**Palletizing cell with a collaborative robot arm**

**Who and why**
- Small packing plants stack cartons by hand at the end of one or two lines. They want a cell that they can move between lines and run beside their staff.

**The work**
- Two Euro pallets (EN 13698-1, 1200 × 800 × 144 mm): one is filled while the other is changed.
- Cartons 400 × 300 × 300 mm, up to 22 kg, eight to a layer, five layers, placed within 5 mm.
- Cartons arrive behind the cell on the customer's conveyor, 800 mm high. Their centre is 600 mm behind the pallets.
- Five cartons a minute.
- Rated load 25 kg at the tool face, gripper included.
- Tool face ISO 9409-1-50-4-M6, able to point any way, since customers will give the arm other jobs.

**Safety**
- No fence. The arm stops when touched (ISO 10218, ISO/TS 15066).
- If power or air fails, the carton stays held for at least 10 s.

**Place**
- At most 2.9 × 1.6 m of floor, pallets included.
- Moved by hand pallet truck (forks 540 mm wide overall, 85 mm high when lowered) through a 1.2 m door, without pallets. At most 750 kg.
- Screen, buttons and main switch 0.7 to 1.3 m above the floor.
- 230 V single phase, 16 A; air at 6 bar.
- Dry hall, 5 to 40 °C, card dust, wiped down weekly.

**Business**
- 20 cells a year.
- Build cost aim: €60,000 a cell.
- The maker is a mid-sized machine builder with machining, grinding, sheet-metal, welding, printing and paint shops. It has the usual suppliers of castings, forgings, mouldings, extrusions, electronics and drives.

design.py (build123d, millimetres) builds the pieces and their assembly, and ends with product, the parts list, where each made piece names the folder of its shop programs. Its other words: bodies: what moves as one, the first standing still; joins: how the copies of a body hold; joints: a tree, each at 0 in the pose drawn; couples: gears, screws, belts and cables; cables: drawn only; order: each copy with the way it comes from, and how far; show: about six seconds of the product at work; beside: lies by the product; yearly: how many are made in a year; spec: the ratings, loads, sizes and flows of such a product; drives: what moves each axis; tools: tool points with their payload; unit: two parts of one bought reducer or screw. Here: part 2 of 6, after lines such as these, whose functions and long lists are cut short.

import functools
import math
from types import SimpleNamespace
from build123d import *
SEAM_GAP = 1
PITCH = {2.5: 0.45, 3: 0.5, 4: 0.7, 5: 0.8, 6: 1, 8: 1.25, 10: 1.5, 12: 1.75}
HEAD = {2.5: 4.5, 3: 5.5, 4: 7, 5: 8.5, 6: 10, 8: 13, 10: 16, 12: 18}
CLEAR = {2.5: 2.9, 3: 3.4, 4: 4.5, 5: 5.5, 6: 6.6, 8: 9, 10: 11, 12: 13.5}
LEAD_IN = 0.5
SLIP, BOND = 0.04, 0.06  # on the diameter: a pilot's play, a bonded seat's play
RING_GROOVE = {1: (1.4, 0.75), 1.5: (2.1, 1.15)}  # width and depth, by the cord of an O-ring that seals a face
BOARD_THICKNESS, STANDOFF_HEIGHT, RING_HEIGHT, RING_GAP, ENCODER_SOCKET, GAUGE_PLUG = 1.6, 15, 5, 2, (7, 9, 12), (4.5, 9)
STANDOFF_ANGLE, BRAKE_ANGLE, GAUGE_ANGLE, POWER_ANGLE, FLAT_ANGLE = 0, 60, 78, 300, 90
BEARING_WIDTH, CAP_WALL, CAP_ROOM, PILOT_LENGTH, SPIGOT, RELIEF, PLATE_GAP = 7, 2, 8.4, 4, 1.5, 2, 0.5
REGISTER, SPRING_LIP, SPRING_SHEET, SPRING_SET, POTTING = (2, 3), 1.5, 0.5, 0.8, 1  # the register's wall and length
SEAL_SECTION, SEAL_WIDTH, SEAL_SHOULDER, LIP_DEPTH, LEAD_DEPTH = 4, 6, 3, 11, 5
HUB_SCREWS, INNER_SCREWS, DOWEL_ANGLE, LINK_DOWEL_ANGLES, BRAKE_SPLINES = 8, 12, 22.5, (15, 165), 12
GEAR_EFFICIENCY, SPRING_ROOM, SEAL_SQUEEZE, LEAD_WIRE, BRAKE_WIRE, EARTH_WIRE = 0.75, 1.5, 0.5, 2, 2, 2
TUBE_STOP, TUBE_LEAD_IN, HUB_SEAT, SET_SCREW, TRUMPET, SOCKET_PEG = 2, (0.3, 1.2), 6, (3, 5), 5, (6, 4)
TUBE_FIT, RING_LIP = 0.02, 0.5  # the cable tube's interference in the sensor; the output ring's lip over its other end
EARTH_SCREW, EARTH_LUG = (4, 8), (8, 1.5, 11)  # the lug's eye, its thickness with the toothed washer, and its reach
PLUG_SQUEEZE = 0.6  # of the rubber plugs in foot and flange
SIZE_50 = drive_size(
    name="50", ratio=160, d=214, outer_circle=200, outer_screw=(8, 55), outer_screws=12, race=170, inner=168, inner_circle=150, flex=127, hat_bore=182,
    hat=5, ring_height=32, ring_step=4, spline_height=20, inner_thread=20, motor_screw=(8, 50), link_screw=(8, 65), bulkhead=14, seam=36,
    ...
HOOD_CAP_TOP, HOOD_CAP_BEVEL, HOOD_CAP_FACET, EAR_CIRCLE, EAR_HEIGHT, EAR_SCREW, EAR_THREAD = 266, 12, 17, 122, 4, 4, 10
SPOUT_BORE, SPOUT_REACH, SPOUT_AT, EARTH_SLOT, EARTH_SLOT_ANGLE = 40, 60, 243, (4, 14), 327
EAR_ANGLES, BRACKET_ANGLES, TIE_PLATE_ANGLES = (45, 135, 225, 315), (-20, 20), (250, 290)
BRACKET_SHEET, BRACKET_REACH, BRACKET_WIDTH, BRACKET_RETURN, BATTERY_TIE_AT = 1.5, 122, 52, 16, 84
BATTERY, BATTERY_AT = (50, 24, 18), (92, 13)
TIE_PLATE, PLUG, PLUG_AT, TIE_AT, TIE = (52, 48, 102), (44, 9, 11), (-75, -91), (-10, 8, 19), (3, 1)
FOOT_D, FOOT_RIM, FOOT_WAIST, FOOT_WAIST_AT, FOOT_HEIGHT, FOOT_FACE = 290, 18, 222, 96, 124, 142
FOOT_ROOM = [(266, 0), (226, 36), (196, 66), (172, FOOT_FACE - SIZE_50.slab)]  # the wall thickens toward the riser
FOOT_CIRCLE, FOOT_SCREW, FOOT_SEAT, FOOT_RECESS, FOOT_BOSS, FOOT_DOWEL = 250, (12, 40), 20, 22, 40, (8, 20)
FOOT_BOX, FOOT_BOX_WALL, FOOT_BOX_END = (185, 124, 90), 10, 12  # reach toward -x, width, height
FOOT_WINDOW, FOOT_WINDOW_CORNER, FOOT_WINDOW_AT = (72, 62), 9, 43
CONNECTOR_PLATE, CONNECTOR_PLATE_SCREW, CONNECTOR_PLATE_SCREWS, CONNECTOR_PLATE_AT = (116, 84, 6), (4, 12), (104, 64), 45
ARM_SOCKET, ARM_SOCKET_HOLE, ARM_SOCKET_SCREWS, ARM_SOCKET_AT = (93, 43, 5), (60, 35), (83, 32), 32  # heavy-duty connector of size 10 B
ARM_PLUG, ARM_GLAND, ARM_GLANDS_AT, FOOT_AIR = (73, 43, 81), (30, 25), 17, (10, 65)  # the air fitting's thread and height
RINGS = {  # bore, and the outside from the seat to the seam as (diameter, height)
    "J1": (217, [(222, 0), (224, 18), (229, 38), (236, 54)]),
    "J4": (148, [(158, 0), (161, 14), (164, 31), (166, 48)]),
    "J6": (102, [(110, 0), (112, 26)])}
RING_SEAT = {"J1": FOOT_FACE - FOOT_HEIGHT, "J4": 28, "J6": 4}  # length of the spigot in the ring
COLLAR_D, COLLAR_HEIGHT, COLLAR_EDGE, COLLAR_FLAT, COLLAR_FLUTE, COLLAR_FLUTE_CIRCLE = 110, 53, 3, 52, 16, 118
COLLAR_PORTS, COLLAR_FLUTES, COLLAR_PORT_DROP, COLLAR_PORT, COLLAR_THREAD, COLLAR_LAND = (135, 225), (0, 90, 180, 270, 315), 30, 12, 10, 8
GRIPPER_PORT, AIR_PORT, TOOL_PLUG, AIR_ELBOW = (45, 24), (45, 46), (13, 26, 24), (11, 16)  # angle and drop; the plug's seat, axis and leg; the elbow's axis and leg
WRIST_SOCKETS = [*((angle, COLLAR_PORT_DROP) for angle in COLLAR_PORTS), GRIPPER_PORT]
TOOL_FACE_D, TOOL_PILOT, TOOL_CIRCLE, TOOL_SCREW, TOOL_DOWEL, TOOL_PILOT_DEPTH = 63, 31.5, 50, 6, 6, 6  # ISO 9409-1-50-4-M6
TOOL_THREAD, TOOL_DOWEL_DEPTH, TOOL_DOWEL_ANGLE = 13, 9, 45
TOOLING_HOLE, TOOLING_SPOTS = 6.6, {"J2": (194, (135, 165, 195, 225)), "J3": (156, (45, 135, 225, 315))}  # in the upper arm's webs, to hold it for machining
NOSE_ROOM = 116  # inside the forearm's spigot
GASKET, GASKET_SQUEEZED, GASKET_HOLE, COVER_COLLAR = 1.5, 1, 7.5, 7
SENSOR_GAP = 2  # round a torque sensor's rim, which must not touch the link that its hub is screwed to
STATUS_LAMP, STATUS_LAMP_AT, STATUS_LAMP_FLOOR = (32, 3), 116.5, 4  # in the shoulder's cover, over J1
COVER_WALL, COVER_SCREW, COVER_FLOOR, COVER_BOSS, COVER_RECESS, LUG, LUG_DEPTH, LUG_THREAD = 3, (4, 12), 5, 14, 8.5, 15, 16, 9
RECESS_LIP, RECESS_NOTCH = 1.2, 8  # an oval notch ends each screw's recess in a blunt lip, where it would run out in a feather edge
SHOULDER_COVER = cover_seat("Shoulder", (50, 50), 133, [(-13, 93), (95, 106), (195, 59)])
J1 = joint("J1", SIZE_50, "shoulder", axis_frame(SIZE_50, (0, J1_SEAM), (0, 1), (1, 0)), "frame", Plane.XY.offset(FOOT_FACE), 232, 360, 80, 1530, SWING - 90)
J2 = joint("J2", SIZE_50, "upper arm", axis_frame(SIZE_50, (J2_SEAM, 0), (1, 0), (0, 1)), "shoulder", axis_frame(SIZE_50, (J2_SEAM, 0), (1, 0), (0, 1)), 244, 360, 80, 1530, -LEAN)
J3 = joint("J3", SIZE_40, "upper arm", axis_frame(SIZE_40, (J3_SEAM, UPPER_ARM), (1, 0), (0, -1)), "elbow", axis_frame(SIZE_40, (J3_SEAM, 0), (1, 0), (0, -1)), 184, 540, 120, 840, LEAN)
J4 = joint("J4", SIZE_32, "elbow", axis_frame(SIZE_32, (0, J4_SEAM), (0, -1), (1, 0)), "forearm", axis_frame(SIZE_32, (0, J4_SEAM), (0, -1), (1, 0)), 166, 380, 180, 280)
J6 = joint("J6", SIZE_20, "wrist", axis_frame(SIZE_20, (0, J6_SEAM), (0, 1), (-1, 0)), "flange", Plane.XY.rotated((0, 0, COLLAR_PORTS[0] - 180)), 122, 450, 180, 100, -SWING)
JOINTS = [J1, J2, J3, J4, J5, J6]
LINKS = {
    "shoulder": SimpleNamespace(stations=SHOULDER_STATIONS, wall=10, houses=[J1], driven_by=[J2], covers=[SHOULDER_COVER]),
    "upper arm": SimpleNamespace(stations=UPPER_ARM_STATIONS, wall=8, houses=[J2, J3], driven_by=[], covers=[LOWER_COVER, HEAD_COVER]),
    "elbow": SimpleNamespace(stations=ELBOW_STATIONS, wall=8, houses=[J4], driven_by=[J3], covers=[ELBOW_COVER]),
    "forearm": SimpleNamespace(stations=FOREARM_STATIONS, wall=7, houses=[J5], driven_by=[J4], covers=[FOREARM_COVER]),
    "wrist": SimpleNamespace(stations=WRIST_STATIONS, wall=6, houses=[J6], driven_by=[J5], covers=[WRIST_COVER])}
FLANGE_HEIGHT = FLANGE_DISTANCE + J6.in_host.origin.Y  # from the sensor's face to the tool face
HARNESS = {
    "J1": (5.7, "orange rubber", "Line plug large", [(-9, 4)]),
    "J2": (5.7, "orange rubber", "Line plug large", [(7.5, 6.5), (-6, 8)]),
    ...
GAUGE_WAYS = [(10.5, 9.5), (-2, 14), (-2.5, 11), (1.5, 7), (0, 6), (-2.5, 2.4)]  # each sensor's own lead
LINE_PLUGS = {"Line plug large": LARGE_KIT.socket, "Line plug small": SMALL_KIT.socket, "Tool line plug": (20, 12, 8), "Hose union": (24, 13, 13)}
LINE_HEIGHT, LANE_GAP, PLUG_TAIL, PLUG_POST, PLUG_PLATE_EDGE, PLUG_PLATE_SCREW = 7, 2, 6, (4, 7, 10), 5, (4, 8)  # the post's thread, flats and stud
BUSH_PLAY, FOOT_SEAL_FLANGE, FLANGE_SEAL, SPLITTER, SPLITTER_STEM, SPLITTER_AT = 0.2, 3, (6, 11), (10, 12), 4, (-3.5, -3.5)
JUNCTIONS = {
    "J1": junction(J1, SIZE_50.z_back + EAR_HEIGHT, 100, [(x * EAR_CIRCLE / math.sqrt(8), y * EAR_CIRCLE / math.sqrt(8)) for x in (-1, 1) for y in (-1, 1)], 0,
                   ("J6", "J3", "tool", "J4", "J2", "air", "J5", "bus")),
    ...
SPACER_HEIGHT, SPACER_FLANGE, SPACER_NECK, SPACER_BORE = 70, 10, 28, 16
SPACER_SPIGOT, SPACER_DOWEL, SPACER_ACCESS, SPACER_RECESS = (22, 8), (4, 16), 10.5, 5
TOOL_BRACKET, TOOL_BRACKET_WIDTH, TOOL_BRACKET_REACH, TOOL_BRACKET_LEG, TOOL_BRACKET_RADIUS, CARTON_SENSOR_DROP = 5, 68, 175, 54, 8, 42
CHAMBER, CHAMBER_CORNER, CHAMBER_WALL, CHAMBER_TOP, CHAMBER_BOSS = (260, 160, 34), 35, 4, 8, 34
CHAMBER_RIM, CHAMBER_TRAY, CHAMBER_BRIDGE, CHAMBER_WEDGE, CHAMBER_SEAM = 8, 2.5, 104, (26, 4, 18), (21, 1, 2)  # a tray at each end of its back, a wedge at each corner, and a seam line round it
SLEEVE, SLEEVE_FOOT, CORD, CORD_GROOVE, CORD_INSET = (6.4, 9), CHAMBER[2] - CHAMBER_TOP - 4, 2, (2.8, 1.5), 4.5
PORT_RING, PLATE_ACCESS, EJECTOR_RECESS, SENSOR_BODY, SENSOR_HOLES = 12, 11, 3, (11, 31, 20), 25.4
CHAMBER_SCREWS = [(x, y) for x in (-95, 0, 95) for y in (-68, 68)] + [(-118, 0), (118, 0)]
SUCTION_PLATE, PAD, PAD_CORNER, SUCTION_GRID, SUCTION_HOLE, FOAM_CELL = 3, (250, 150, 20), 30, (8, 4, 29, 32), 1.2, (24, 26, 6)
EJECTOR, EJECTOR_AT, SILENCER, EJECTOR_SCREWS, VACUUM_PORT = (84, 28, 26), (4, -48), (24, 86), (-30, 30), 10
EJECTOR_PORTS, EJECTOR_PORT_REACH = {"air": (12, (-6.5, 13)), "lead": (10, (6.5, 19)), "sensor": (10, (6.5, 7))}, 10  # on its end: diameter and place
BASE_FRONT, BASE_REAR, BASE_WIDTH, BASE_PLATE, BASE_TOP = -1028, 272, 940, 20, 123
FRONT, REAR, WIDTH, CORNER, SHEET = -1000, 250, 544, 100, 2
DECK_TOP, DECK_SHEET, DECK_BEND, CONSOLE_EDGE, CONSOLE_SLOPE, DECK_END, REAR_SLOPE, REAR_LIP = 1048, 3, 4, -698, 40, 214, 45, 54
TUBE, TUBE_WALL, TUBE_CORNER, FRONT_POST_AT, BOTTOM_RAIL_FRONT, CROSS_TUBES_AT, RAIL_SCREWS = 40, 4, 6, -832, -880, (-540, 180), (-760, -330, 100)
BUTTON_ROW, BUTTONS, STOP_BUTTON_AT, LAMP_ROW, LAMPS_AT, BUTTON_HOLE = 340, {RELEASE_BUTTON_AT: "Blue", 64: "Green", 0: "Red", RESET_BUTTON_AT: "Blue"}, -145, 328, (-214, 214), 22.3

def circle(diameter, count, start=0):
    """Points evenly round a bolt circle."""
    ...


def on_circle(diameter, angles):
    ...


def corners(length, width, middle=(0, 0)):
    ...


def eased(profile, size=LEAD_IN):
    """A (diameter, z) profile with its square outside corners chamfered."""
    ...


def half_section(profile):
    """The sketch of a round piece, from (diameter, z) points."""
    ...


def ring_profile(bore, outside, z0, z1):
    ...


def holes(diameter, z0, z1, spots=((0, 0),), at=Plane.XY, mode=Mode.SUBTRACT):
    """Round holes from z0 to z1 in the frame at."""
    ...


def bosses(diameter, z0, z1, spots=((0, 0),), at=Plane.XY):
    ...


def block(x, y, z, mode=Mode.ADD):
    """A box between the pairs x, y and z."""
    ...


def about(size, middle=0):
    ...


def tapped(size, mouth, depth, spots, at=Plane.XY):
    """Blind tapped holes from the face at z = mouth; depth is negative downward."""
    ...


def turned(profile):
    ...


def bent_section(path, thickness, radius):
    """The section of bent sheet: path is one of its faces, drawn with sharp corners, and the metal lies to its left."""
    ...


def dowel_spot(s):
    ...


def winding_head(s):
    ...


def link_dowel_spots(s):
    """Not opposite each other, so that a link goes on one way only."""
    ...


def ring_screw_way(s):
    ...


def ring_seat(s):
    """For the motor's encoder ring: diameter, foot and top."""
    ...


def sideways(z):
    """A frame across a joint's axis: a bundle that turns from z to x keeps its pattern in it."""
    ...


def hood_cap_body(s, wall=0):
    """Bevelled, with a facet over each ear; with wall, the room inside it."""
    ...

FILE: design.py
def make_hood_cap(s=SIZE_50):
    """The closed black cap of J1 and J2: the harness turns inside it and leaves by the spout, the earth wire by one of the slots."""
    with BuildPart() as cap:
        add(hood_cap_body(s))
        bosses(SPOUT_BORE + 2 * CAP_WALL, 0, SPOUT_REACH, at=sideways(SPOUT_AT))
        with BuildSketch(Plane.XY.offset(s.z_back)):
            with Locations(*[Rot(0, 0, angle) * Pos(EAR_CIRCLE / 2 - 2, 0) for angle in EAR_ANGLES]):
                SlotOverall(13, 9)
        extrude(amount=EAR_HEIGHT)
        add(hood_cap_body(s, CAP_WALL), mode=Mode.SUBTRACT)
        holes(SPOUT_BORE, 0, SPOUT_REACH, at=sideways(SPOUT_AT))
        holes(CLEAR[EAR_SCREW], s.z_back, s.z_back + EAR_HEIGHT, on_circle(EAR_CIRCLE, EAR_ANGLES))
        with BuildSketch(Plane.XY.offset(s.z_back)):
            with PolarLocations(s.cap / 2, 2, EARTH_SLOT_ANGLE):
                Rectangle(4 * CAP_WALL, EARTH_SLOT[0])
        extrude(amount=EARTH_SLOT[1], mode=Mode.SUBTRACT)
    return cap.part


def make_battery_bracket(s=SIZE_50):
    top = BATTERY[2] + 2 * BRACKET_SHEET
    with BuildPart() as bracket:
        path = [(s.cap / 2 - 6, 0), (BRACKET_REACH, 0), (BRACKET_REACH, top), (BRACKET_REACH - BRACKET_RETURN, top)]
        extrude(Plane.XZ * bent_section(path, BRACKET_SHEET, BRACKET_SHEET), BRACKET_WIDTH / 2, both=True)
        holes(s.cap + 2, 0, BRACKET_SHEET)
        holes(CLEAR[EAR_SCREW], 0, BRACKET_SHEET, on_circle(EAR_CIRCLE, BRACKET_ANGLES))
    return bracket.part


def make_tie_plate(s=SIZE_50):
    length, start, end = TIE_PLATE
    with BuildPart() as plate:
        with BuildSketch():
            with Locations((0, -(start + end) / 2)):
                RectangleRounded(length, end - start, 5)
            Circle(s.cap / 2 + 1, mode=Mode.SUBTRACT)
            with Locations(*on_circle(EAR_CIRCLE, TIE_PLATE_ANGLES)):
                Circle(CLEAR[EAR_SCREW] / 2, mode=Mode.SUBTRACT)
            with Locations(*[(x, y + side * (PLUG[1] + TIE[1] + 0.6) / 2) for x in TIE_AT for y in PLUG_AT for side in (1, -1)]):
                Rectangle(TIE[0] + 1, TIE[1] + 0.6, mode=Mode.SUBTRACT)
        extrude(amount=BRACKET_SHEET)
    return plate.part


def make_plug_plate(name):
    at, edge = JUNCTIONS[name], PLUG_PLATE_EDGE
    slots = [(at.middle, y) for y in at.lanes.values()]
    xs, ys = zip(*at.posts, *(corner for slot in slots for corner in corners(2 * edge, edge, slot)))
    with BuildPart() as plate:
        with BuildSketch():
            with Locations(((min(xs) + max(xs)) / 2, 0)):
                RectangleRounded(round(max(xs) - min(xs)) + 2 * edge, round(2 * max(map(abs, ys))) + 2 * edge, edge - 1)
            with Locations(*at.posts):
                Circle(CLEAR[PLUG_POST[0]] / 2, mode=Mode.SUBTRACT)
            with Locations(*slots):
                Rectangle(SOCKET_PEG[0] + 0.4, SOCKET_PEG[1] + 0.4, mode=Mode.SUBTRACT)
        extrude(amount=CAP_WALL)
    return plate.part


def make_cable_entry(j):
    """An open bell mouth, bonded into the pilot bore behind a joint's sensor: the lines slide and turn in it."""
    s, top = j.size, -PILOT_LENGTH - 0.5
    length = max(5.5, s.slab + top)
    with BuildPart() as bush:
        revolve(half_section(ring_profile(s.throat, s.pilot - BUSH_PLAY, top - length, top)), Axis.Z)
        fillet(bush.edges().group_by(Axis.Z)[0].sort_by(SortBy.RADIUS)[0], math.floor(min(length, (s.pilot - s.throat) / 2) - 1.5))
        chamfer(bush.edges().group_by(Axis.Z)[-1], 0.5)
    return bush.part


# ================================================================ Joint drives: bought pieces
def make_flexspline(s):
    """Round, and without its teeth."""
    top, end = s.z_ring, s.z_shield - 3
    with BuildPart() as hat:
        revolve(half_section([(s.hat_bore, s.sensor_height), (s.d, s.sensor_height), (s.d, top), (s.hat_bore, top), (s.hat_bore, top - 0.3), (s.flex - 0.2, top - 0.3),
                              (s.flex - 0.2, end), (s.flex - 1.8, end), (s.flex - 1.8, top - 1), (s.hat_bore, top - 1)]), Axis.Z)
        holes(CLEAR[s.outer_screw[0]], s.sensor_height, top, circle(s.outer_circle, s.outer_screws, 15))
    return hat.part


def raceway(s, play):
    """The vee in which the crossed rollers run; the rollers are left out."""
    middle, vee = s.z_ring + s.ring_height / 2 + 1, s.ring_height / 6
    return [(s.race + play, middle - vee), (s.race + play + 2 * vee, middle), (s.race + play, middle + vee)]


def make_roller_outer_ring(s):
    top = s.z_ring + s.ring_height
    with BuildPart() as ring:
        revolve(half_section([(s.race + 0.06, s.z_ring), (s.d, s.z_ring), (s.d, top - 1), (s.d - 1, top), (s.race + 0.06, top), *raceway(s, 0.06)[::-1]]), Axis.Z)
        holes(CLEAR[s.outer_screw[0]], s.z_ring, top, circle(s.outer_circle, s.outer_screws, 15))
    return ring.part


def make_roller_inner_ring(s):
    with BuildPart() as ring:
        revolve(half_section([(s.flex + 3, s.z_ring + 1), (s.race, s.z_ring + 1), *raceway(s, 0), (s.race, s.z_spline), (s.flex + 3, s.z_spline)]), Axis.Z)
        holes(s.motor_screw[0], s.z_spline - s.inner_thread, s.z_spline, circle(s.inner_circle, INNER_SCREWS))
    return ring.part


def make_circular_spline(s):
    """Its outside is the gear's datum, and its face has the groove for an O-ring. Its bore is all teeth, which are left out."""
    width, depth = RING_GROOVE[s.cord]
    with BuildPart() as spline:
        revolve(half_section(ring_profile(s.flex, s.inner, s.z_spline, s.z_shield)), Axis.Z)
        revolve(half_section(ring_profile(s.spline_ring, s.spline_ring + 2 * width, s.z_shield - depth, s.z_shield)), Axis.Z, mode=Mode.SUBTRACT)
        holes(CLEAR[s.motor_screw[0]], s.z_spline, s.z_shield, circle(s.inner_circle, INNER_SCREWS))
    return spline.part


def flatted_bore(s, bore, z0, z1):
    """A seat that takes the rotor shaft's flat."""
    with BuildSketch(Plane.XY.offset(z0)) as section:
        Circle(bore / 2)
        split(bisect_by=Plane.XZ.offset(-s.flat - BOND / 2))
    extrude(section.sketch, z1 - z0, mode=Mode.SUBTRACT)


def make_wave_generator(s):
    """Its hub backs the front bearing's inner ring, and holds the inner seal past the shaft's end. Cam and flexible bearing as one round body."""
    z0, z1, rim, collar, (seal, width) = s.z_spline + 1, s.z_shield - 3, s.flex - 1.9, s.shaft + 3, s.tube_seal
    with BuildPart() as generator:
        revolve(half_section([(0, z0), (seal, z0), (seal, z0 - width), (seal + 1, z0 - width - 0.5), (s.shaft + 4, z0 - width - 0.5), (s.shaft + 4, z0), (0.75 * rim, z0),
                              (0.75 * rim, z0 + 1), (0.94 * rim, z0 + 1), (0.94 * rim, z0), (rim, z0), (rim, z1), (collar, z1), (collar, s.z_front), (0, s.z_front)]), Axis.Z)
        flatted_bore(s, s.shaft - 2, z0, s.z_front)
    return generator.part


def make_tube_seal(s):
    """Keeps the gear's grease out of the hollow shaft, or off the sensor. Drawn free: its back, on z = 0, is tight in its bore, and its lip presses on the cable tube."""
    (outside, width), tube = s.tube_seal, s.tube[0]
    lip = tube - SEAL_SQUEEZE
    return turned([(lip, -width), (tube + 1.6, -width), (tube + 2.4, -1), (outside - 2, -1), (outside - 2, -width), (outside + 0.3, -width), (outside + 0.3, 0), (tube + 1.2, 0), (lip, 1 - width)])


def make_stator(s):
    """Lamination stack between its two potted winding heads."""
    z0, z1, head = s.z_stator, s.z_stator + s.stator_length, winding_head(s)
    return turned([(s.stator_bore + 2, z0), (s.stator - 4, z0), (s.stator - 4, z0 + head), (s.stator, z0 + head), (s.stator, z1 - head), (s.stator - 4, z1 - head),
                   (s.stator - 4, z1), (s.stator_bore + 2, z1), (s.stator_bore + 2, z1 - head), (s.stator_bore, z1 - head), (s.stator_bore, z0 + head), (s.stator_bore + 2, z0 + head)])


def make_rotor(s):
    return turned(eased(ring_profile(s.shaft + 3 + BOND, s.stator_bore - 1.4, s.z_stator + winding_head(s), s.z_stator + s.stator_length - winding_head(s))))


def ball_track(b, play):
    """The groove in a bearing's inner ring."""
    d, middle, depth = b.bore + b.land - 0.2 + play, b.width / 2, b.land / 5
    half = depth - play / 2
    return [(d, middle - half - depth / 2), (d - 2 * depth, middle - half), (d - 2 * depth, middle + half), (d, middle + half + depth / 2)]


def make_bearing_inner(b):
    track = ball_track(b, 0)
    return turned([(b.bore, 0), (track[0][0], 0), *track, (track[0][0], b.width), (b.bore, b.width)])


def make_bearing_outer(b):
    """With its seals, and its balls as a ridge that runs in the inner ring's groove."""
    track, face = ball_track(b, 0.08), b.d - b.land
    return turned([(track[0][0], 0.3), (face, 0.3), (face, 0), (b.d, 0), (b.d, b.width), (face, b.width), (face, b.width - 0.3), (track[0][0], b.width - 0.3), *track[::-1]])


def make_wave_spring(s):
    """Preloads the rotor's bearings; drawn at its free height, into the ring that it presses on."""
    rise, angles = SPRING_ROOM + SPRING_SET - SPRING_SHEET, range(0, 360, 5)
    edges = [Edge.make_spline([(x, y, rise * math.cos(math.radians(s.kit.waves * a / 2)) ** 2) for a, (x, y) in zip(angles, on_circle(d, angles))], periodic=True)
             for d in (s.shaft + 6, s.bearing.d - 0.6)]
    with BuildPart() as spring:
        add(Solid.extrude(Face.make_surface_from_curves(*edges), (0, 0, SPRING_SHEET)))
    return spring.part


def make_brake_body(s):
    bore, room = s.shaft + 5, s.brake_circle - 2 * s.brake_screw[0] - 3
    with BuildPart() as brake:
        revolve(half_section([(bore, s.z_back), (s.brake, s.z_back), (s.brake, s.z_brake), (bore, s.z_brake), (bore, s.z_back + 6), (room, s.z_back + 6),
                              (room, s.z_back + 2), (bore, s.z_back + 2)]), Axis.Z)
        holes(CLEAR[s.brake_screw[0]], s.z_back, s.z_brake, circle(s.brake_circle, 3, BRAKE_ANGLE))
        holes(s.kit.screw, s.z_brake - 5.5, s.z_brake, circle(s.board.circle, 3, STANDOFF_ANGLE))
    return brake.part


def brake_splines(s, play=0):
    with BuildSketch() as section:
        Circle((s.shaft + 2 + play) / 2)
        with PolarLocations(s.shaft / 2, BRAKE_SPLINES):
            Rectangle(4 + play, 2 + play)
    return section.sketch


def make_brake_hub(s):
    """It also holds the rear bearing's inner ring against its shoulder."""
    with BuildPart() as hub:
        extrude(Plane.XY.offset(s.z_back) * brake_splines(s), 10)
        flatted_bore(s, s.shaft - 1 + BOND, s.z_back, s.z_back + 10)
    return hub.part


def make_brake_disc(s):
    """Floats on the hub's splines, so that both its faces grip; drawn released."""
    with BuildPart() as disc:
        with BuildSketch(Plane.XY.offset(s.z_back + 2.2)):
            Circle(s.brake_circle / 2 - s.brake_screw[0] - 2)
            add(brake_splines(s, 0.1), mode=Mode.SUBTRACT)
        extrude(amount=3.6)
    return disc.part


def make_motor_ring(s):
    seat, foot, top = ring_seat(s)
    return turned(ring_profile(seat + BOND, s.board.motor_ring, foot, top))


def make_output_ring(s):
    """On a hub with a set screw; its lip stops on the cable tube's end, and covers it."""
    with BuildPart() as ring:
        revolve(half_section(eased([(s.tube[0], s.z_output), (s.board.output_ring, s.z_output), (s.board.output_ring, s.z_tube + RING_LIP), (s.throat, s.z_tube + RING_LIP),
                                    (s.throat, s.z_tube), (s.tube[0], s.z_tube)], 0.3)), Axis.Z)
        holes(SET_SCREW[0], 0, s.board.output_ring, at=ring_screw_way(s))
    return ring.part


def standoff(size, flats, length, stud, depth):
    with BuildPart() as post:
        with BuildSketch():
            RegularPolygon(flats / 2, 6, major_radius=False)
        extrude(amount=length)
        bosses(size, -stud, 0)
        holes(size, length - depth, length)
    return post.part


def make_standoff(kit):
    return standoff(kit.screw, kit.screw + 1.5, STANDOFF_HEIGHT, 4, 7)


def make_plug_post(length):
    size, flats, stud = PLUG_POST
    return standoff(size, flats, length, stud, stud)


def make_board_socket(length, width, height):
    """Keyed, with its plug in it."""
    with BuildPart() as socket:
        block(about(length), about(width), (0, height))
        block((-length / 2, 1 - length / 2), about(2), (height / 2, height), Mode.SUBTRACT)
    return socket.part


def barbed_peg():
    """Under z = 0; it snaps into a slot in a cap or a plug plate."""
    along, across = SOCKET_PEG
    with BuildPart() as peg:
        with BuildSketch(Plane.XZ):
            half = [(along / 2, 0), (along / 2, -CAP_WALL), (along / 2 + 0.6, -CAP_WALL), (along / 2 - 0.5, -CAP_WALL - 2.5)]
            Polygon(*[(-x, z) for x, z in half], *half[::-1], align=None)
        extrude(amount=across / 2, both=True)
        block(about(along - 2.4), about(across), (-CAP_WALL - 2.5, 0), Mode.SUBTRACT)
    return peg.part


def make_drive_socket(kit):
    """Socket and plug of motor and brake, latched together."""
    length, width, height = kit.socket
    with BuildPart() as socket:
        block(about(length), about(width), (0, height))
        block(about(length / 2), about(3), (height, height + 1.5))
        add(barbed_peg())
    return socket.part


def make_line_plug(name):
    """Both halves, latched together, each with the boot that grips its cores."""
    length, width, height = LINE_PLUGS[name]
    with BuildPart() as plug:
        block(about(length), about(width), about(height, LINE_HEIGHT))
        block(about(length / 2), about(3), (LINE_HEIGHT, LINE_HEIGHT + height / 2 + 1.5))
        block(about(length / 2), about(width - 2), (0, LINE_HEIGHT))
        bosses(height - 2, *about(length + 2 * PLUG_TAIL), [(0, LINE_HEIGHT)], Plane.YZ)
        add(barbed_peg())
    return plug.part


def make_hose_union():
    """In its clip. Its halves turn on each other, so that no hose is twisted; they are drawn as one."""
    length, d, _ = LINE_PLUGS["Hose union"]
    with BuildPart() as union:
        bosses(d, *about(length), [(0, LINE_HEIGHT)], Plane.YZ)
        bosses(d - 2, *about(length + 2 * PLUG_TAIL), [(0, LINE_HEIGHT)], Plane.YZ)
        block(about(length / 2), about(d - 4), (0, LINE_HEIGHT))
        add(barbed_peg())
    return union.part


def make_earth_lug():
    eye, thickness, reach = EARTH_LUG
    with BuildPart() as lug:
        bosses(eye, 0, thickness)
        block((0, reach), about(3.4), (0, thickness))
        block((reach - 5, reach), about(3.4), (0, 3.4))
        holes(CLEAR[EARTH_SCREW[0]], 0, thickness)
    return lug.part


def make_gauge_bridge(s):
    """A matched pair of gauges, face to face on the flanks of one spoke, in a saddle of potting. One is stretched as the other is pressed, while both have the spoke's warmth, which cancels.
    Opposite spokes make a full bridge, and the two bridges are summed: tilt, side load and the gear's ovalising cancel, and torque adds."""
    length, width = s.spoke
    flank, middle = about(length - 2 * s.spoke_root - 1, s.spoke_circle / 2 - 0.3), (RELIEF + s.hub_height) / 2
    with BuildPart() as saddle:
        block(flank, about(width + 4 * POTTING), (RELIEF - POTTING, middle + 2 * POTTING))
        block(flank, about(width + BOND), (RELIEF, s.hub_height), Mode.SUBTRACT)
    return saddle.part


def make_lead_grommet(hole):
    """Shuts the gauge lead's way into the link."""
    return turned([(LEAD_WIRE, -7), (hole - 0.5, -7), (hole + 0.6, -6), (hole + 0.6, 0), (LEAD_WIRE, 0)])


def foot_lines():
    """What passes J1's cable tube, each as (diameter, spot)."""
    return [(d, spots[0]) for d, *_, spots in HARNESS.values()] + [(LEAD_WIRE, GAUGE_WAYS[0])]


def make_foot_seal(s=SIZE_50):
    """Shuts the arm, and grips its lines. They are laid into its slits before it is pushed up into the foot as far as its flange; the bore squeezes the slits shut."""
    outside, flange, top = s.pilot + 2 * PLUG_SQUEEZE, s.pilot + 2 * FOOT_SEAL_FLANGE, 9 - s.slab
    under, floor = -s.slab - FOOT_SEAL_FLANGE, top - 5
    with BuildPart() as plug:
        revolve(half_section(eased([(0, floor), (s.pilot - 6, floor), (s.pilot - 6, under), (flange, under), (flange, -s.slab), (outside, -s.slab), (outside, top), (0, top)])), Axis.Z)
        for diameter, spot in foot_lines():
            holes(diameter, floor, top, [spot])
    return plug.part


def make_flange_seal():
    """Shuts the flange's bore, and holds the splitter by its stem."""
    with BuildPart() as plug:
        revolve(half_section(eased(ring_profile(0, J6.size.pilot + PLUG_SQUEEZE, *FLANGE_SEAL))), Axis.Z)
        holes(SPLITTER_STEM - PLUG_SQUEEZE, *FLANGE_SEAL, [SPLITTER_AT])
    return plug.part


def make_splitter():
    """The tool line ends in it, and a tail leaves it for each wrist socket."""
    (d, height), (under, top) = SPLITTER, FLANGE_SEAL
    return turned(eased([(0, under), (SPLITTER_STEM, under), (SPLITTER_STEM, top), (d, top), (d, top + height), (0, top + height)]))


def make_lip_seal(s):
    """One on each side of a joint's seam. Drawn free: its back is tight in the barrel, and its lip presses on the drive's outside."""
    z0, outside, lip = s.seam + SEAM_GAP + 1, s.d + 2 * SEAL_SECTION + 0.4, s.d - SEAL_SQUEEZE
    z1 = z0 + SEAL_WIDTH
    return turned([(s.d + 2, z0), (outside, z0), (outside, z1), (outside - 3.4, z1), (outside - 3.4, z0 + 2), (s.d + 3, z0 + 2), (s.d + 2, z1 - 1), (lip, z1 - 1), (lip, z1 - 2.5)])


def make_battery():
    with BuildPart() as battery:
        with BuildSketch(Plane.YZ):
            with Locations((0, BATTERY[2] / 2)):
                RectangleRounded(BATTERY[1], BATTERY[2], 6)
        extrude(amount=BATTERY[0] / 2, both=True)
    return battery.part


def make_battery_plug():
    with BuildPart() as plug:
        block(about(PLUG[0]), about(PLUG[1]), (0, PLUG[2]))
        block(about(6), about(4), (PLUG[2], PLUG[2] + 1.5))
    return plug.part


def tie_round(width, height):
    """A cable tie round something that stands on a bracket's sheet."""
    with BuildPart() as tie:
        block(about(TIE[0]), about(width + 2 * TIE[1]), (-BRACKET_SHEET - TIE[1], height + TIE[1]))
        block(about(TIE[0] + 1.5), about(4.5), (height, height + 4))
        block(about(TIE[0] + 2), about(width), (-BRACKET_SHEET, height), Mode.SUBTRACT)
    return tie.part


def make_cable_tie():
    return tie_round(*PLUG[1:])


def make_battery_tie():
    return tie_round(BRACKET_WIDTH, BATTERY[2])


# ================================================================ Links and covers
def smoothed(stations):
    """Twice as many stations, with the corners between them cut."""
    def mix(weights, some):
        return tuple(sum(w * v for w, v in zip(weights, column)) for column in zip(*some))

    out = [stations[0]]
    for k in range(1, len(stations)):
        out.append(mix((1 / 2, 1 / 2), stations[k - 1:k + 1]))
        out.append(mix((1 / 8, 3 / 4, 1 / 8), stations[k - 1:k + 2]) if k < len(stations) - 1 else stations[k])
    return out


@functools.cache
def skin(link, wall=0, past=0):
    """A link's outer body, lofted through elliptic sections; with wall, the room inside it. It runs past both seams by past."""
    rows = smoothed(smoothed(LINKS[link].stations))
    inner, outer, last = [Vector(*r[:2]) for r in rows], [Vector(*r[2:4]) for r in rows], len(rows) - 1
    sections = []
    for k, row in enumerate(rows):
        across, ends = (outer[k] - inner[k]).normalized(), []
        for line, way in ((inner, 1), (outer, -1)):
            normal = across if k in (0, last) else (line[k + 1] - line[k - 1]).normalized().rotate(Axis.Z, 90)
            ends.append(line[k] + normal * math.copysign(wall, way * normal.dot(across)))
        middle, radius = (ends[0] + ends[1]) / 2, (ends[0] - ends[1]) / 2
        sections.append([middle + radius * c + Vector(0, 0, (row[4] - wall) * s) for c, s in on_circle(2, range(0, 361, 10))])
    for end, neighbour in ((0, 1), (last, last - 1)) if past else ():
        square = (outer[end] - inner[end]).normalized().rotate(Axis.Z, 90)
        onward = square * math.copysign(past, square.dot(outer[end] - outer[neighbour]))
        sections.insert(len(sections) if end else 0, [p + onward for p in sections[-1 if end else 0]])
    face = Face.make_surface_from_array_of_points(sections, tol=0.03, min_deg=3, max_deg=3)
    return Solid(Shell([face, *(Face(Wire([edge])) for edge in face.edges() if edge.is_closed)]))


def beyond(cover, height):
    """What lies outside a cover's seam plane, near the cover."""
    return Solid.make_box(520, 300, 220, Plane(cover.plane.location * Pos(-260, -150, height)))


def seat_diameter(s):
    return s.inner + 4


@functools.cache
def room(link, past=3):
    """The hollow of a link as it is cast, less the webs that carry its drives and the lugs for its covers. Its edges are sharp, where a core box would have R3."""
    with BuildPart() as hollow:
        add(skin(link, LINKS[link].wall, past))
        for j in LINKS[link].houses:
            bosses(j.size.d + 5, j.size.seam + LIP_DEPTH - 1, j.size.z_seat + 1, at=j.in_host)
            holes(j.barrel, j.size.seam - 2 * past, j.size.seam + LIP_DEPTH, at=j.in_host)
            holes(j.barrel, j.size.z_seat, j.size.z_web, at=j.in_host)
        for j in LINKS[link].driven_by:
            holes(j.barrel, -RING_SEAT["J4"] - 6 if j is J4 else -j.size.slab, 0, at=j.in_driven)
        for cover in LINKS[link].covers:
            holes(LUG, -LUG_DEPTH, 4, cover.screws, cover.plane)
    return hollow.part


def mouth_profile(s):
    """What is bored from a barrel's mouth: the seal's seat and the way for the reducer."""
    face, seal = s.seam + SEAM_GAP, s.d + 2 * SEAL_SECTION
    return [(0, s.seam - 5), (s.d + 100, s.seam - 5), (s.d + 100, face), (seal + 2 * LEAD_IN, face), (seal, face + LEAD_IN), (seal, face + 1 + SEAL_WIDTH),
            (s.d + 2, face + 1 + SEAL_WIDTH), (s.d + 2, s.seam + LIP_DEPTH + 0.5), (0, s.seam + LIP_DEPTH + 0.5)]


def pilot_profile(diameter, face, depth):
    """A pilot bore with its lead-in; depth is negative downward."""
    way = math.copysign(LEAD_IN, depth)
    return [(0, face - way), (diameter + 4 * LEAD_IN, face - way), (diameter, face + way), (diameter, face + depth), (0, face + depth)]


def motor_screw_spots(s):
    return circle(s.inner_circle, INNER_SCREWS)[::3]


def link_screw_spots(s):
    return [spot for k, spot in enumerate(circle(s.inner_circle, INNER_SCREWS)) if k % 3]


def head_hole(s):
    """Over the heads of the motor's own screws."""
    return HEAD[s.motor_screw[0]] + 0.5


def lead_spot(s):
    return [(-s.spoke_circle / 2, 0)]


def earth_spot(s):
    return circle(s.inner_circle, 1, s.lead_angle)

def web_post_spots(j):
    return JUNCTIONS[j.name].posts if j not in (J1, J2) else []


def drive_seat(s, at):
    """The machining that takes a drive's motor."""
    back = s.z_web
    add([at.location * Solid.revolve(half_section(p), 360, Axis.Z) for p in (mouth_profile(s), pilot_profile(s.housing, s.z_seat, s.bulkhead + 1))], mode=Mode.SUBTRACT)
    holes(CLEAR[s.link_screw[0]], s.z_seat - 1, back + 1, link_screw_spots(s), at)
    holes(head_hole(s), s.z_seat - 1, back + 1, motor_screw_spots(s), at)
    holes(s.dowel[0] + 0.03, s.z_seat - 1, back + 1, link_dowel_spots(s), at)
    holes(EARTH_SCREW[0], s.z_seat - 1, back + 1, earth_spot(s), at)


def sensor_seat(s, at):
    """The machining that takes a drive's torque sensor."""
    add(at.location * Solid.revolve(half_section(pilot_profile(s.pilot, 0, -s.slab - 1)), 360, Axis.Z), mode=Mode.SUBTRACT)
    holes(s.hub_screw[0], -s.slab - 1, 1, circle(s.hub_circle, HUB_SCREWS), at)
    holes(s.dowel[0], -s.slab - 1, 1, dowel_spot(s), at)
    holes(s.lead, -s.slab - 1, 1, lead_spot(s), at)


def seal_seat(s):
    """In the mouth of the barrel or ring round a sensor, for the lip seal that shuts the sensor's room: its diameter and depth"""
    return s.d + 2 * SEAL_SECTION, 1 + SEAL_WIDTH


def sensor_room(j):
    """What is bored round a sensor that lies in its link's mouth, where the core leaves too little: its diameter, or 0."""
    return j.size.d + 2 * SENSOR_GAP if j in (J2, J3) else 0


def link_casting(link):
    with BuildPart() as casting:
        add(skin(link))
        if link == "forearm":
            add(J4.in_driven.location * turned(eased(ring_profile(0, RINGS["J4"][0] - BOND, -RING_SEAT["J4"] - 2, 0))))
            holes(NOSE_ROOM, -RING_SEAT["J4"] - 8, -J4.size.slab, at=J4.in_driven)
        add(room(link), mode=Mode.SUBTRACT)
        for cover in LINKS[link].covers:
            add(beyond(cover, 0), mode=Mode.SUBTRACT)
            tapped(COVER_SCREW[0], 0, -LUG_THREAD, cover.screws, cover.plane)
        for j in LINKS[link].houses:
            drive_seat(j.size, j.in_host)
            if j.name in TOOLING_SPOTS:
                holes(TOOLING_HOLE, j.size.z_seat - 1, j.size.z_web + 1, on_circle(*TOOLING_SPOTS[j.name]), j.in_host)
            if web_post_spots(j):
                holes(PLUG_POST[0], j.size.z_seat - 1, j.size.z_web + 1, web_post_spots(j), j.in_host)
        for j in LINKS[link].driven_by:
            sensor_seat(j.size, j.in_driven)
            if sensor_room(j):
                holes(sensor_room(j), 0, j.size.seam + 1, at=j.in_driven)
            if j.name not in RINGS:
                seal, depth = seal_seat(j.size)
                add(j.in_driven.location * turned(pilot_profile(seal, j.size.seam, -depth)), mode=Mode.SUBTRACT)
    return casting.part


def make_shoulder():
    return link_casting("shoulder")


def make_upper_arm():
    return link_casting("upper arm")


def make_elbow():
    return link_casting("elbow")


def make_forearm():
    return link_casting("forearm")


def make_wrist():
    return link_casting("wrist")


def status_lamp_seat():
    return Plane((0, STATUS_LAMP_AT, 0), x_dir=(1, 0, 0), z_dir=(0, 1, 0))


def recess_notches(link, cover):
    """For each screw, a frame where its axis leaves the skin (x up the axis, z outward), and how far under it the lip lies. A recess that is open down to its floor has none."""
    way, notches = cover.plane.z_dir, []

    def through_skin(start):
        return [(point, normal) for point, normal in skin(link).find_intersection_points(Axis(start, way)) if (point - start).dot(way) > 0]

    for spot in cover.screws:
        floor = cover.plane.from_local_coords((*spot, COVER_FLOOR))
        mouth, normal = through_skin(floor)[0]
        at = Plane(mouth, x_dir=way, z_dir=normal - way * normal.dot(way))
        notches += [(at, (mouth - lip).dot(way)) for lip, _ in through_skin(floor + at.z_dir * (COVER_RECESS / 2 + RECESS_LIP))]
    return notches


@functools.cache
def cover_shell(link, which=0):
    cover = LINKS[link].covers[which]
    with BuildPart() as hollow:
        add(skin(link, COVER_WALL, 3))
        holes(COVER_BOSS, -2, 80, cover.screws, cover.plane)
        if cover is SHOULDER_COVER:
            holes(STATUS_LAMP[0] + 8, -STATUS_LAMP_FLOOR, 10, at=status_lamp_seat())
    with BuildPart() as shell:
        add(skin(link))
        add(beyond(cover, GASKET_SQUEEZED + cover.land), mode=Mode.INTERSECT)
        if cover.land:
            extrude(shell.faces().filter_by(GeomType.PLANE).sort_by(SortBy.AREA)[-1], cover.land, dir=-cover.plane.z_dir)
        add(hollow.part, mode=Mode.SUBTRACT)
        holes(CLEAR[COVER_SCREW[0]], 0, COVER_FLOOR + 1, cover.screws, cover.plane)
        holes(COVER_RECESS, COVER_FLOOR, 120, cover.screws, cover.plane)
        for at, drop in recess_notches(link, cover):
            with BuildSketch(at):
                Ellipse(drop, RECESS_NOTCH / 2)
        extrude(amount=COVER_RECESS, mode=Mode.SUBTRACT)
        if cover is SHOULDER_COVER:
            holes(STATUS_LAMP[0] + 1, 0, 10, at=status_lamp_seat())
            holes(BUTTON_HOLE, -STATUS_LAMP_FLOOR, 0, at=status_lamp_seat())
    return shell.part


def make_cover(link, which=0):
    """Cut from the link's own skin, with a recessed boss for each screw; its rim lies on z = 0. A collar under each boss stands on the link, and sets the gasket's squeeze."""
    seat = LINKS[link].covers[which]
    with BuildPart() as cover:
        add(seat.plane.offset(GASKET_SQUEEZED).to_local_coords(cover_shell(link, which)))
        bosses(COVER_COLLAR, -GASKET_SQUEEZED, 0, seat.screws)
        holes(CLEAR[COVER_SCREW[0]], -GASKET_SQUEEZED, 0, seat.screws)
    return cover.part


def make_gasket(link, which=0):
    rim = make_cover(link, which).faces().filter_by(Plane.XY).sort_by(SortBy.AREA)[-1]
    with BuildPart() as gasket:
        extrude(rim, GASKET, dir=(0, 0, 1))
        holes(GASKET_HOLE, 0, GASKET, LINKS[link].covers[which].screws)
    return gasket.part


def trim_profile(name):
    """Where the ring's bore is wider than the seal, the seal's seat is in a collar."""
    (bore, outside), s = RINGS[name], next(j.size for j in JOINTS if j.name == name)
    (seal, depth), top, neck = seal_seat(s), outside[-1][1], s.d + 2 * SENSOR_GAP
    floor = top - depth
    shoulder = [(bore, floor)] if bore < seal else [(neck, floor), (neck, floor - SEAL_SHOULDER), (bore, floor - SEAL_SHOULDER)]
    return eased([(bore, 0), *outside, (seal, top), (seal, floor), *shoulder], 0.4)


def make_ring(name):
    """The red guard ring round a torque sensor."""
    return turned(trim_profile(name))


def foot_body(sole=0):
    """The flared outside of the foot, with the connector box."""
    reach, width, height = FOOT_BOX
    with BuildPart() as body:
        with BuildSketch(Plane.XZ):
            with BuildLine():
                Polyline((FOOT_WAIST / 2 + 1, FOOT_WAIST_AT), (FOOT_WAIST / 2, FOOT_HEIGHT), (0, FOOT_HEIGHT), (0, sole), (FOOT_D / 2 - sole / 36, sole), (FOOT_D / 2 - 0.5, FOOT_RIM))
                TangentArc((FOOT_WAIST / 2 + 1, FOOT_WAIST_AT), (FOOT_D / 2 - 0.5, FOOT_RIM), tangent=(1, -28))
            make_face()
        revolve(axis=Axis.Z)
        with BuildSketch(Plane.YZ):
            with Locations((0, sole)):
                Trapezoid(width, height - sole, 88, align=(Align.CENTER, Align.MIN))
            fillet(vertices().group_by(Axis.Y)[-1], 10)
        extrude(amount=-reach)
    return body.part


def foot_room():
    reach, width, height = FOOT_BOX
    with BuildPart() as hollow:
        revolve(half_section([(0, -10), (FOOT_ROOM[0][0] + 1, -10), *FOOT_ROOM, (0, FOOT_ROOM[-1][1])]), Axis.Z)
        with BuildSketch(Plane.XY.offset(-10)):
            Rectangle(reach - FOOT_BOX_END, width - 2 * FOOT_BOX_WALL, align=(Align.MAX, Align.CENTER))
        extrude(amount=height - FOOT_BOX_WALL + 10, taper=2)
        with Locations(*[(x, y, -10) for x, y in circle(FOOT_CIRCLE, 4, 45) + on_circle(FOOT_CIRCLE, (90, 270))]):
            Cone(FOOT_BOSS / 2 - 2, FOOT_BOSS / 2 + 2, FOOT_WAIST_AT, align=(Align.CENTER, Align.CENTER, Align.MIN), mode=Mode.SUBTRACT)
    return hollow.part


def connector_face():
    """The end of the foot's box: z outward, y up."""
    return Plane((-FOOT_BOX[0], 0, 0), x_dir=(0, -1, 0), z_dir=(-1, 0, 0))


def connector_plate_spots():
    return corners(*CONNECTOR_PLATE_SCREWS, (0, CONNECTOR_PLATE_AT))


def arm_socket_spots():
    return corners(*ARM_SOCKET_SCREWS, (0, ARM_SOCKET_AT))


def connector_plate_thread():
    size, length = CONNECTOR_PLATE_SCREW
    return length - CONNECTOR_PLATE[2] + 2 * PITCH[size]


def make_foot():
    with BuildPart() as foot:
        add(foot_body())
        revolve(half_section(eased(ring_profile(0, RINGS["J1"][0] - BOND, FOOT_HEIGHT - 1, FOOT_FACE))), Axis.Z)
        add(foot_room(), mode=Mode.SUBTRACT)
        sensor_seat(J1.size, J1.in_driven)
        holes(CLEAR[FOOT_SCREW[0]], 0, FOOT_SEAT, circle(FOOT_CIRCLE, 4, 45))
        holes(FOOT_RECESS, FOOT_SEAT, FOOT_HEIGHT, circle(FOOT_CIRCLE, 4, 45))
        holes(FOOT_DOWEL[0] + 0.03, 0, FOOT_DOWEL[1] / 2 + 3, on_circle(FOOT_CIRCLE, (90, 270)))
        with BuildSketch(connector_face()):
            with Locations((0, FOOT_WINDOW_AT)):
                RectangleRounded(*FOOT_WINDOW, FOOT_WINDOW_CORNER)
        extrude(amount=-FOOT_BOX_END - 4, mode=Mode.SUBTRACT)
        tapped(CONNECTOR_PLATE_SCREW[0], 0, -connector_plate_thread(), connector_plate_spots(), connector_face())
    return foot.part


def make_connector_plate():
    """The harness's first section is built on it."""
    width, height, thickness = CONNECTOR_PLATE
    with BuildPart() as plate:
        with BuildSketch():
            with Locations((0, CONNECTOR_PLATE_AT)):
                RectangleRounded(width, height, 8)
            with Locations((0, ARM_SOCKET_AT)):
                RectangleRounded(*ARM_SOCKET_HOLE, 2, mode=Mode.SUBTRACT)
        extrude(amount=thickness)
        holes(CLEAR[CONNECTOR_PLATE_SCREW[0]], 0, thickness, connector_plate_spots())
        holes(4, 0, thickness, arm_socket_spots())
        holes(FOOT_AIR[0], 0, thickness, [(0, FOOT_AIR[1])])
    return plate.part


def collar_profile():
    s, spigot, top = J6.size, RINGS["J6"][0] - BOND, -RING_SEAT["J6"]
    under, face = top - COLLAR_HEIGHT, -FLANGE_HEIGHT
    return eased([(TOOL_PILOT, face), (TOOL_FACE_D, face), (TOOL_FACE_D, under), (COLLAR_D - 2 * COLLAR_EDGE, under), (COLLAR_D, under + COLLAR_EDGE), (COLLAR_D, top),
                  (spigot, top), (spigot, 0), (s.pilot, 0), (s.pilot, face + TOOL_PILOT_DEPTH), (TOOL_PILOT, face + TOOL_PILOT_DEPTH)])


def collar_port(angle, drop=COLLAR_PORT_DROP):
    """The frame of a wrist socket or the air outlet: on its flat, z outward."""
    way = Vector(1, 0, 0).rotate(Axis.Z, angle)
    return Plane(way * COLLAR_FLAT - Vector(0, 0, drop), x_dir=(0, 0, 1), z_dir=way)


def collar_threads():
    """Each as (frame, size); their pitch is 1, and their core holes run on into the flange's bore."""
    return [(collar_port(*port), COLLAR_PORT) for port in WRIST_SOCKETS] + [(collar_port(*AIR_PORT), FOOT_AIR[0])]


def make_tool_flange():
    s, face = J6.size, -FLANGE_HEIGHT
    with BuildPart() as flange:
        revolve(half_section(collar_profile()), Axis.Z)
        tapped(s.hub_screw[0], 0, -s.slab - 2, circle(s.hub_circle, HUB_SCREWS), J6.in_driven)
        holes(s.dowel[0], -s.dowel[1] / 2 - 2, 0, dowel_spot(s), J6.in_driven)
        holes(s.lead, -COLLAR_PORT_DROP, 0, lead_spot(s), J6.in_driven)
        tapped(TOOL_SCREW, face, TOOL_THREAD, circle(TOOL_CIRCLE, 4))
        holes(TOOL_DOWEL, face, face + TOOL_DOWEL_DEPTH, circle(TOOL_CIRCLE, 1, TOOL_DOWEL_ANGLE))
        holes(COLLAR_FLUTE, face, -RING_SEAT["J6"] - COLLAR_LAND, on_circle(COLLAR_FLUTE_CIRCLE, COLLAR_FLUTES))
        for angle, _ in WRIST_SOCKETS:
            with BuildSketch(collar_port(angle)):
                with Locations((COLLAR_PORT_DROP - RING_SEAT["J6"] - COLLAR_LAND, 0)):
                    Rectangle(FLANGE_HEIGHT, COLLAR_D / 2, align=(Align.MAX, Align.CENTER))
            extrude(amount=10, mode=Mode.SUBTRACT)
        for port, size in collar_threads():
            holes(size, -COLLAR_THREAD, 0, at=port)
            holes(size - 1, -COLLAR_FLAT + 5, 0, at=port)
    return flange.part


def screw_in_fitting(thread, length, flats, body):
    """A fitting with a male thread below z = 0, a hexagon on it, and a round body of (diameter, z) points above."""
    with BuildPart() as fitting:
        revolve(half_section([(0, -length), (thread, -length), (thread, 0), *body, (0, body[-1][1])]), Axis.Z)
        with BuildSketch():
            RegularPolygon(flats / 2, 6, major_radius=False)
        extrude(amount=4)
    return fitting.part


def make_wrist_socket():
    seat = TOOL_PLUG[0]
    with BuildPart() as socket:
        add(screw_in_fitting(COLLAR_PORT, 8, 17, [(15, 1), (15, seat - 1), (14, seat)]))
        holes(COLLAR_PORT, seat - 7, seat)
    return socket.part


def make_tool_plug():
    """The gripper's angled plug, in its socket's frame; it screws in by its M12 x 1 ring (IEC 61076-2-101)."""
    seat, axis, leg = TOOL_PLUG
    with BuildPart() as plug:
        revolve(half_section(eased([(0, seat - 6), (COLLAR_PORT, seat - 6), (COLLAR_PORT, seat), (15, seat), (15, seat + 6), (13, seat + 6), (13, axis + 6), (0, axis + 6)])), Axis.Z)
        bosses(10, -leg, 0, [(0, axis)], Plane.YZ)
    return plug.part


def make_air_outlet():
    """The arm's hose turns in its back, and the gripper's is pushed into its leg."""
    axis, leg = AIR_ELBOW
    with BuildPart() as outlet:
        add(screw_in_fitting(FOOT_AIR[0], 8, 14, [(12, 1), (12, axis + 6), (10, axis + 7)]))
        bosses(11, -leg, 0, [(0, axis)], Plane.YZ)
    return outlet.part


def make_arm_socket():
    """Bulkhead housing, inserts and hood as one piece, with a gland for each of the two robot cables."""
    length, width, height = ARM_PLUG
    with BuildPart() as socket:
        with BuildSketch():
            RectangleRounded(*ARM_SOCKET[:2], 4)
        extrude(amount=ARM_SOCKET[2])
        with BuildSketch():
            RectangleRounded(length, width, 6)
        extrude(amount=height)
        block(about(ARM_SOCKET_HOLE[0] - 3), about(ARM_SOCKET_HOLE[1] - 3), (-CONNECTOR_PLATE[2], 0))
        bosses(ARM_GLAND[0], height, height + ARM_GLAND[1], [(x, 0) for x in about(2 * ARM_GLANDS_AT)])
        holes(CLEAR[4], 0, ARM_SOCKET[2], corners(*ARM_SOCKET_SCREWS))
    return socket.part


def make_air_fitting():
    return screw_in_fitting(FOOT_AIR[0], CONNECTOR_PLATE[2], 14, [(12, 1), (12, 16), (10, 18)])


# ================================================================ Gripper
def spacer_profile():
    flange, top, spigot, under = TOOL_FACE_D, SPACER_HEIGHT, SPACER_SPIGOT[0], -SPACER_SPIGOT[1]
    return eased([(SPACER_BORE, under), (spigot, under), (spigot, 0), (flange, 0), (flange, SPACER_FLANGE), (SPACER_NECK, SPACER_FLANGE), (SPACER_NECK, top - SPACER_FLANGE),
                  (flange, top - SPACER_FLANGE), (flange, top), (TOOL_PILOT - SLIP, top), (TOOL_PILOT - SLIP, top + PILOT_LENGTH), (SPACER_BORE, top + PILOT_LENGTH)])


def gripper_screw_spots():
    return circle(TOOL_CIRCLE, 4, 45)


def gripper_dowel_spot():
    return circle(TOOL_CIRCLE, 1, DOWEL_ANGLE)


def make_tool_spacer():
    """The upper screws and their driver pass straight through the lower flange; spigot and dowel place the gripper."""
    with BuildPart() as spacer:
        revolve(half_section(spacer_profile()), Axis.Z)
        holes(TOOL_SCREW, 0, SPACER_FLANGE, gripper_screw_spots())
        holes(SPACER_DOWEL[0], 0, SPACER_FLANGE, gripper_dowel_spot())
        holes(SPACER_ACCESS, 0, SPACER_HEIGHT - SPACER_FLANGE + SPACER_RECESS, circle(TOOL_CIRCLE, 4))
        holes(CLEAR[TOOL_SCREW], SPACER_HEIGHT - SPACER_FLANGE, SPACER_HEIGHT, circle(TOOL_CIRCLE, 4))
        holes(TOOL_DOWEL + 0.03, SPACER_HEIGHT - SPACER_FLANGE, SPACER_HEIGHT, circle(TOOL_CIRCLE, 1, TOOL_DOWEL_ANGLE))
    return spacer.part


def make_tool_bracket():
    path = [(TOOL_BRACKET_REACH, -TOOL_BRACKET_LEG), (TOOL_BRACKET_REACH, 0), (-TOOL_BRACKET_WIDTH, 0)]
    with BuildPart() as bracket:
        extrude(Plane.XZ * bent_section(path, TOOL_BRACKET, TOOL_BRACKET_RADIUS), TOOL_BRACKET_WIDTH / 2, both=True)
        with BuildSketch(Plane.XY):
            Rectangle(TOOL_BRACKET_WIDTH, TOOL_BRACKET_WIDTH, align=(Align.MAX, Align.CENTER))
            Circle(TOOL_BRACKET_WIDTH / 2, mode=Mode.SUBTRACT)
            Circle(SPACER_SPIGOT[0] / 2 + 0.15)
            with Locations(*gripper_screw_spots()):
                Circle(CLEAR[TOOL_SCREW] / 2)
        extrude(amount=-TOOL_BRACKET, mode=Mode.SUBTRACT)
        holes(SPACER_DOWEL[0] + 0.3, -TOOL_BRACKET, 0, gripper_dowel_spot())
        holes(3, TOOL_BRACKET_REACH - TOOL_BRACKET, TOOL_BRACKET_REACH, [(y, -CARTON_SENSOR_DROP) for y in about(SENSOR_HOLES)], Plane.YZ)
    return bracket.part


def make_carton_sensor():
    with BuildPart() as sensor:
        block((-SENSOR_BODY[0], 0), about(SENSOR_BODY[1]), about(SENSOR_BODY[2]))
        holes(CLEAR[3], -SENSOR_BODY[0], 0, [(y, 0) for y in about(SENSOR_HOLES)], Plane.YZ)
    return sensor.part


def ejector_spots():
    return [(EJECTOR_AT[0] + x, EJECTOR_AT[1]) for x in EJECTOR_SCREWS]


def cord_line(outward=0):
    """Length, width and corner of the line on which the sealing cord lies."""
    inset = CORD_INSET - outward
    return CHAMBER[0] - 2 * inset, CHAMBER[1] - 2 * inset, CHAMBER_CORNER - inset


def make_vacuum_chamber():
    """Open below, on z = 0; the boss on its back carries it."""
    length, width, height = CHAMBER
    top, ceiling = height + CHAMBER_BOSS, height - CHAMBER_TOP
    with BuildPart() as chamber:
        with BuildSketch():
            RectangleRounded(length, width, CHAMBER_CORNER)
        extrude(amount=height, taper=3)
        chamfer(chamber.edges().group_by(Axis.Z)[-1], 2)
        with BuildSketch(Plane.XY.offset(height)):
            RectangleRounded(length - 2 * CHAMBER_RIM, width - 2 * CHAMBER_RIM, CHAMBER_CORNER - CHAMBER_RIM)
            Rectangle(CHAMBER_BRIDGE, width, mode=Mode.SUBTRACT)
        extrude(amount=-CHAMBER_TRAY, mode=Mode.SUBTRACT)
        with BuildSketch(Plane.XY.offset(CHAMBER_SEAM[0])):
            Rectangle(length, width)
            RectangleRounded(length - 2 * CHAMBER_SEAM[2], width - 2 * CHAMBER_SEAM[2], CHAMBER_CORNER - CHAMBER_SEAM[2], mode=Mode.SUBTRACT)
        extrude(amount=CHAMBER_SEAM[1], mode=Mode.SUBTRACT)
        for x, y in corners(length - 2 * CHAMBER_CORNER, width - 2 * CHAMBER_CORNER):
            way = Vector(math.copysign(1, x), math.copysign(1, y)).normalized()
            with BuildSketch(Plane((x, y, 0), x_dir=way, z_dir=way.rotate(Axis.Z, -90))):
                wall, (_, proud, rise) = CHAMBER_CORNER - 6, CHAMBER_WEDGE
                Polygon((wall, 0), (CHAMBER_CORNER + proud, 0), (CHAMBER_CORNER + proud, 2), (wall, rise + 2), align=None)
            extrude(amount=CHAMBER_WEDGE[0] / 2, both=True)
        with BuildSketch():
            RectangleRounded(length - 18, width - 18, CHAMBER_CORNER - 9)
            with Locations(*CHAMBER_SCREWS):
                Circle(6, mode=Mode.SUBTRACT)
        extrude(amount=ceiling, mode=Mode.SUBTRACT)
        for x in (-45, 45):
            block(about(CHAMBER_WALL, x), about(width - 14), (8, ceiling))
        block(about(length - 14), about(CHAMBER_WALL), (8, ceiling))
        bosses(TOOL_FACE_D, SLEEVE_FOOT + 0.3, top)
        holes(SPACER_BORE, height + 2, top)
        holes(SPACER_SPIGOT[0] + 0.3, top + TOOL_BRACKET - SPACER_SPIGOT[1] - 0.5, top)
        holes(SPACER_DOWEL[0] + 0.3, top + TOOL_BRACKET - SPACER_DOWEL[1] / 2 - 1, top, gripper_dowel_spot())
        holes(SLEEVE[1] + 0.1, 0, top, gripper_screw_spots())
        with BuildSketch():
            for side, mode in ((1, Mode.ADD), (-1, Mode.SUBTRACT)):
                RectangleRounded(*cord_line(side * CORD_GROOVE[0] / 2), mode=mode)
        extrude(amount=CORD_GROOVE[1], mode=Mode.SUBTRACT)
        holes(5, 0, 9, CHAMBER_SCREWS)
        bosses(12, height - 12, ceiling, ejector_spots())
        holes(5, height - 9, height, ejector_spots())
        holes(VACUUM_PORT, ceiling, height, [EJECTOR_AT])
        add(Pos(EJECTOR_AT) * turned(ring_profile(PORT_RING, PORT_RING + 2 * CORD_GROOVE[0], height - CORD_GROOVE[1], height)), mode=Mode.SUBTRACT)
    return chamber.part


def suction_spots():
    columns, rows, along, across = SUCTION_GRID
    return [((i - (columns - 1) / 2) * along, (k - (rows - 1) / 2) * across) for i in range(columns) for k in range(rows)]


def throttle_spots():
    """The four middle cells, which a carton always covers, are open instead: the gripper's screws go in through them."""
    return [(x, y) for x, y in suction_spots() if math.hypot(x, y) > TOOL_CIRCLE / 2]


def make_suction_plate():
    """Its small holes throttle the cells that the carton leaves open, to 9 l/min each."""
    with BuildPart() as plate:
        with BuildSketch():
            RectangleRounded(CHAMBER[0] - 4, CHAMBER[1] - 4, CHAMBER_CORNER - 2)
            with Locations(*throttle_spots()):
                Circle(SUCTION_HOLE / 2, mode=Mode.SUBTRACT)
            with Locations(*gripper_screw_spots()):
                Circle(PLATE_ACCESS / 2, mode=Mode.SUBTRACT)
        extrude(amount=SUCTION_PLATE)
        with Locations(*[Pos(x, y) * Rot(180, 0, 0) for x, y in CHAMBER_SCREWS]):
            CounterSinkHole(CLEAR[4] / 2, 4.5, counter_sink_angle=90)
    return plate.part


def make_foam_pad():
    """190 cm2 of cells: on porous card, at -40 kPa, they hold 760 N, over three times a 22 kg carton. It is peeled off only when it is worn."""
    with BuildPart() as pad:
        with BuildSketch():
            RectangleRounded(PAD[0], PAD[1], PAD_CORNER)
            with Locations(*suction_spots()):
                RectangleRounded(*FOAM_CELL, mode=Mode.SUBTRACT)
        extrude(amount=PAD[2])
    return pad.part


def make_sealing_cord():
    line = RectangleRounded(*cord_line()).wire()
    with BuildPart() as cord:
        with BuildSketch(Plane(line @ 0, z_dir=line % 0)):
            Circle(CORD / 2)
        sweep(path=line)
    return cord.part


def make_sleeve():
    """Takes a screw's preload off the chamber's plastic."""
    return turned(ring_profile(*SLEEVE, SLEEVE_FOOT, CHAMBER[2] + CHAMBER_BOSS))


def make_insert():
    return turned(ring_profile(4, 5, -8, 0))


def make_ejector():
    """With its two valves, vacuum switch and silencer; its end has the push-in fitting for the hose, and the M8 plugs of the lead and of the carton sensor."""
    length, width, height = EJECTOR
    with BuildPart() as ejector:
        block(about(length), about(width), (0, height))
        fillet(ejector.edges().filter_by(Axis.X).group_by(Axis.Z)[-1], 4)
        revolve(Plane((-length / 2, 0, SILENCER[0] / 2 + 1), z_dir=(-1, 0, 0)) * half_section(eased(ring_profile(0, SILENCER[0], -1, SILENCER[1]), 4)), Axis((0, 0, SILENCER[0] / 2 + 1), (1, 0, 0)))
        for d, spot in EJECTOR_PORTS.values():
            bosses(d, length / 2, length / 2 + EJECTOR_PORT_REACH, [spot], Plane.YZ)
        for x in (8, 28):
            block(about(14, x), (-width / 2 - 2, 0), (6, height - 6))
        holes(CLEAR[4], 0, height, [(x, 0) for x in EJECTOR_SCREWS])
        holes(HEAD[4] + 1, height - EJECTOR_RECESS, height, [(x, 0) for x in EJECTOR_SCREWS])
        holes(VACUUM_PORT, 0, 12)
    return ejector.part


# ================================================================ Base
BASE_UNDER = BASE_TOP - BASE_PLATE
DECK_UNDER = DECK_TOP - DECK_SHEET
RAIL_Y = WIDTH / 2 - SHEET - TUBE / 2
CONSOLE = Plane((CONSOLE_EDGE, 0, DECK_TOP), x_dir=Vector(-1, 0, 0).rotate(Axis.Y, -CONSOLE_SLOPE), z_dir=Vector(0, 0, 1).rotate(Axis.Y, -CONSOLE_SLOPE))  # its y is -y
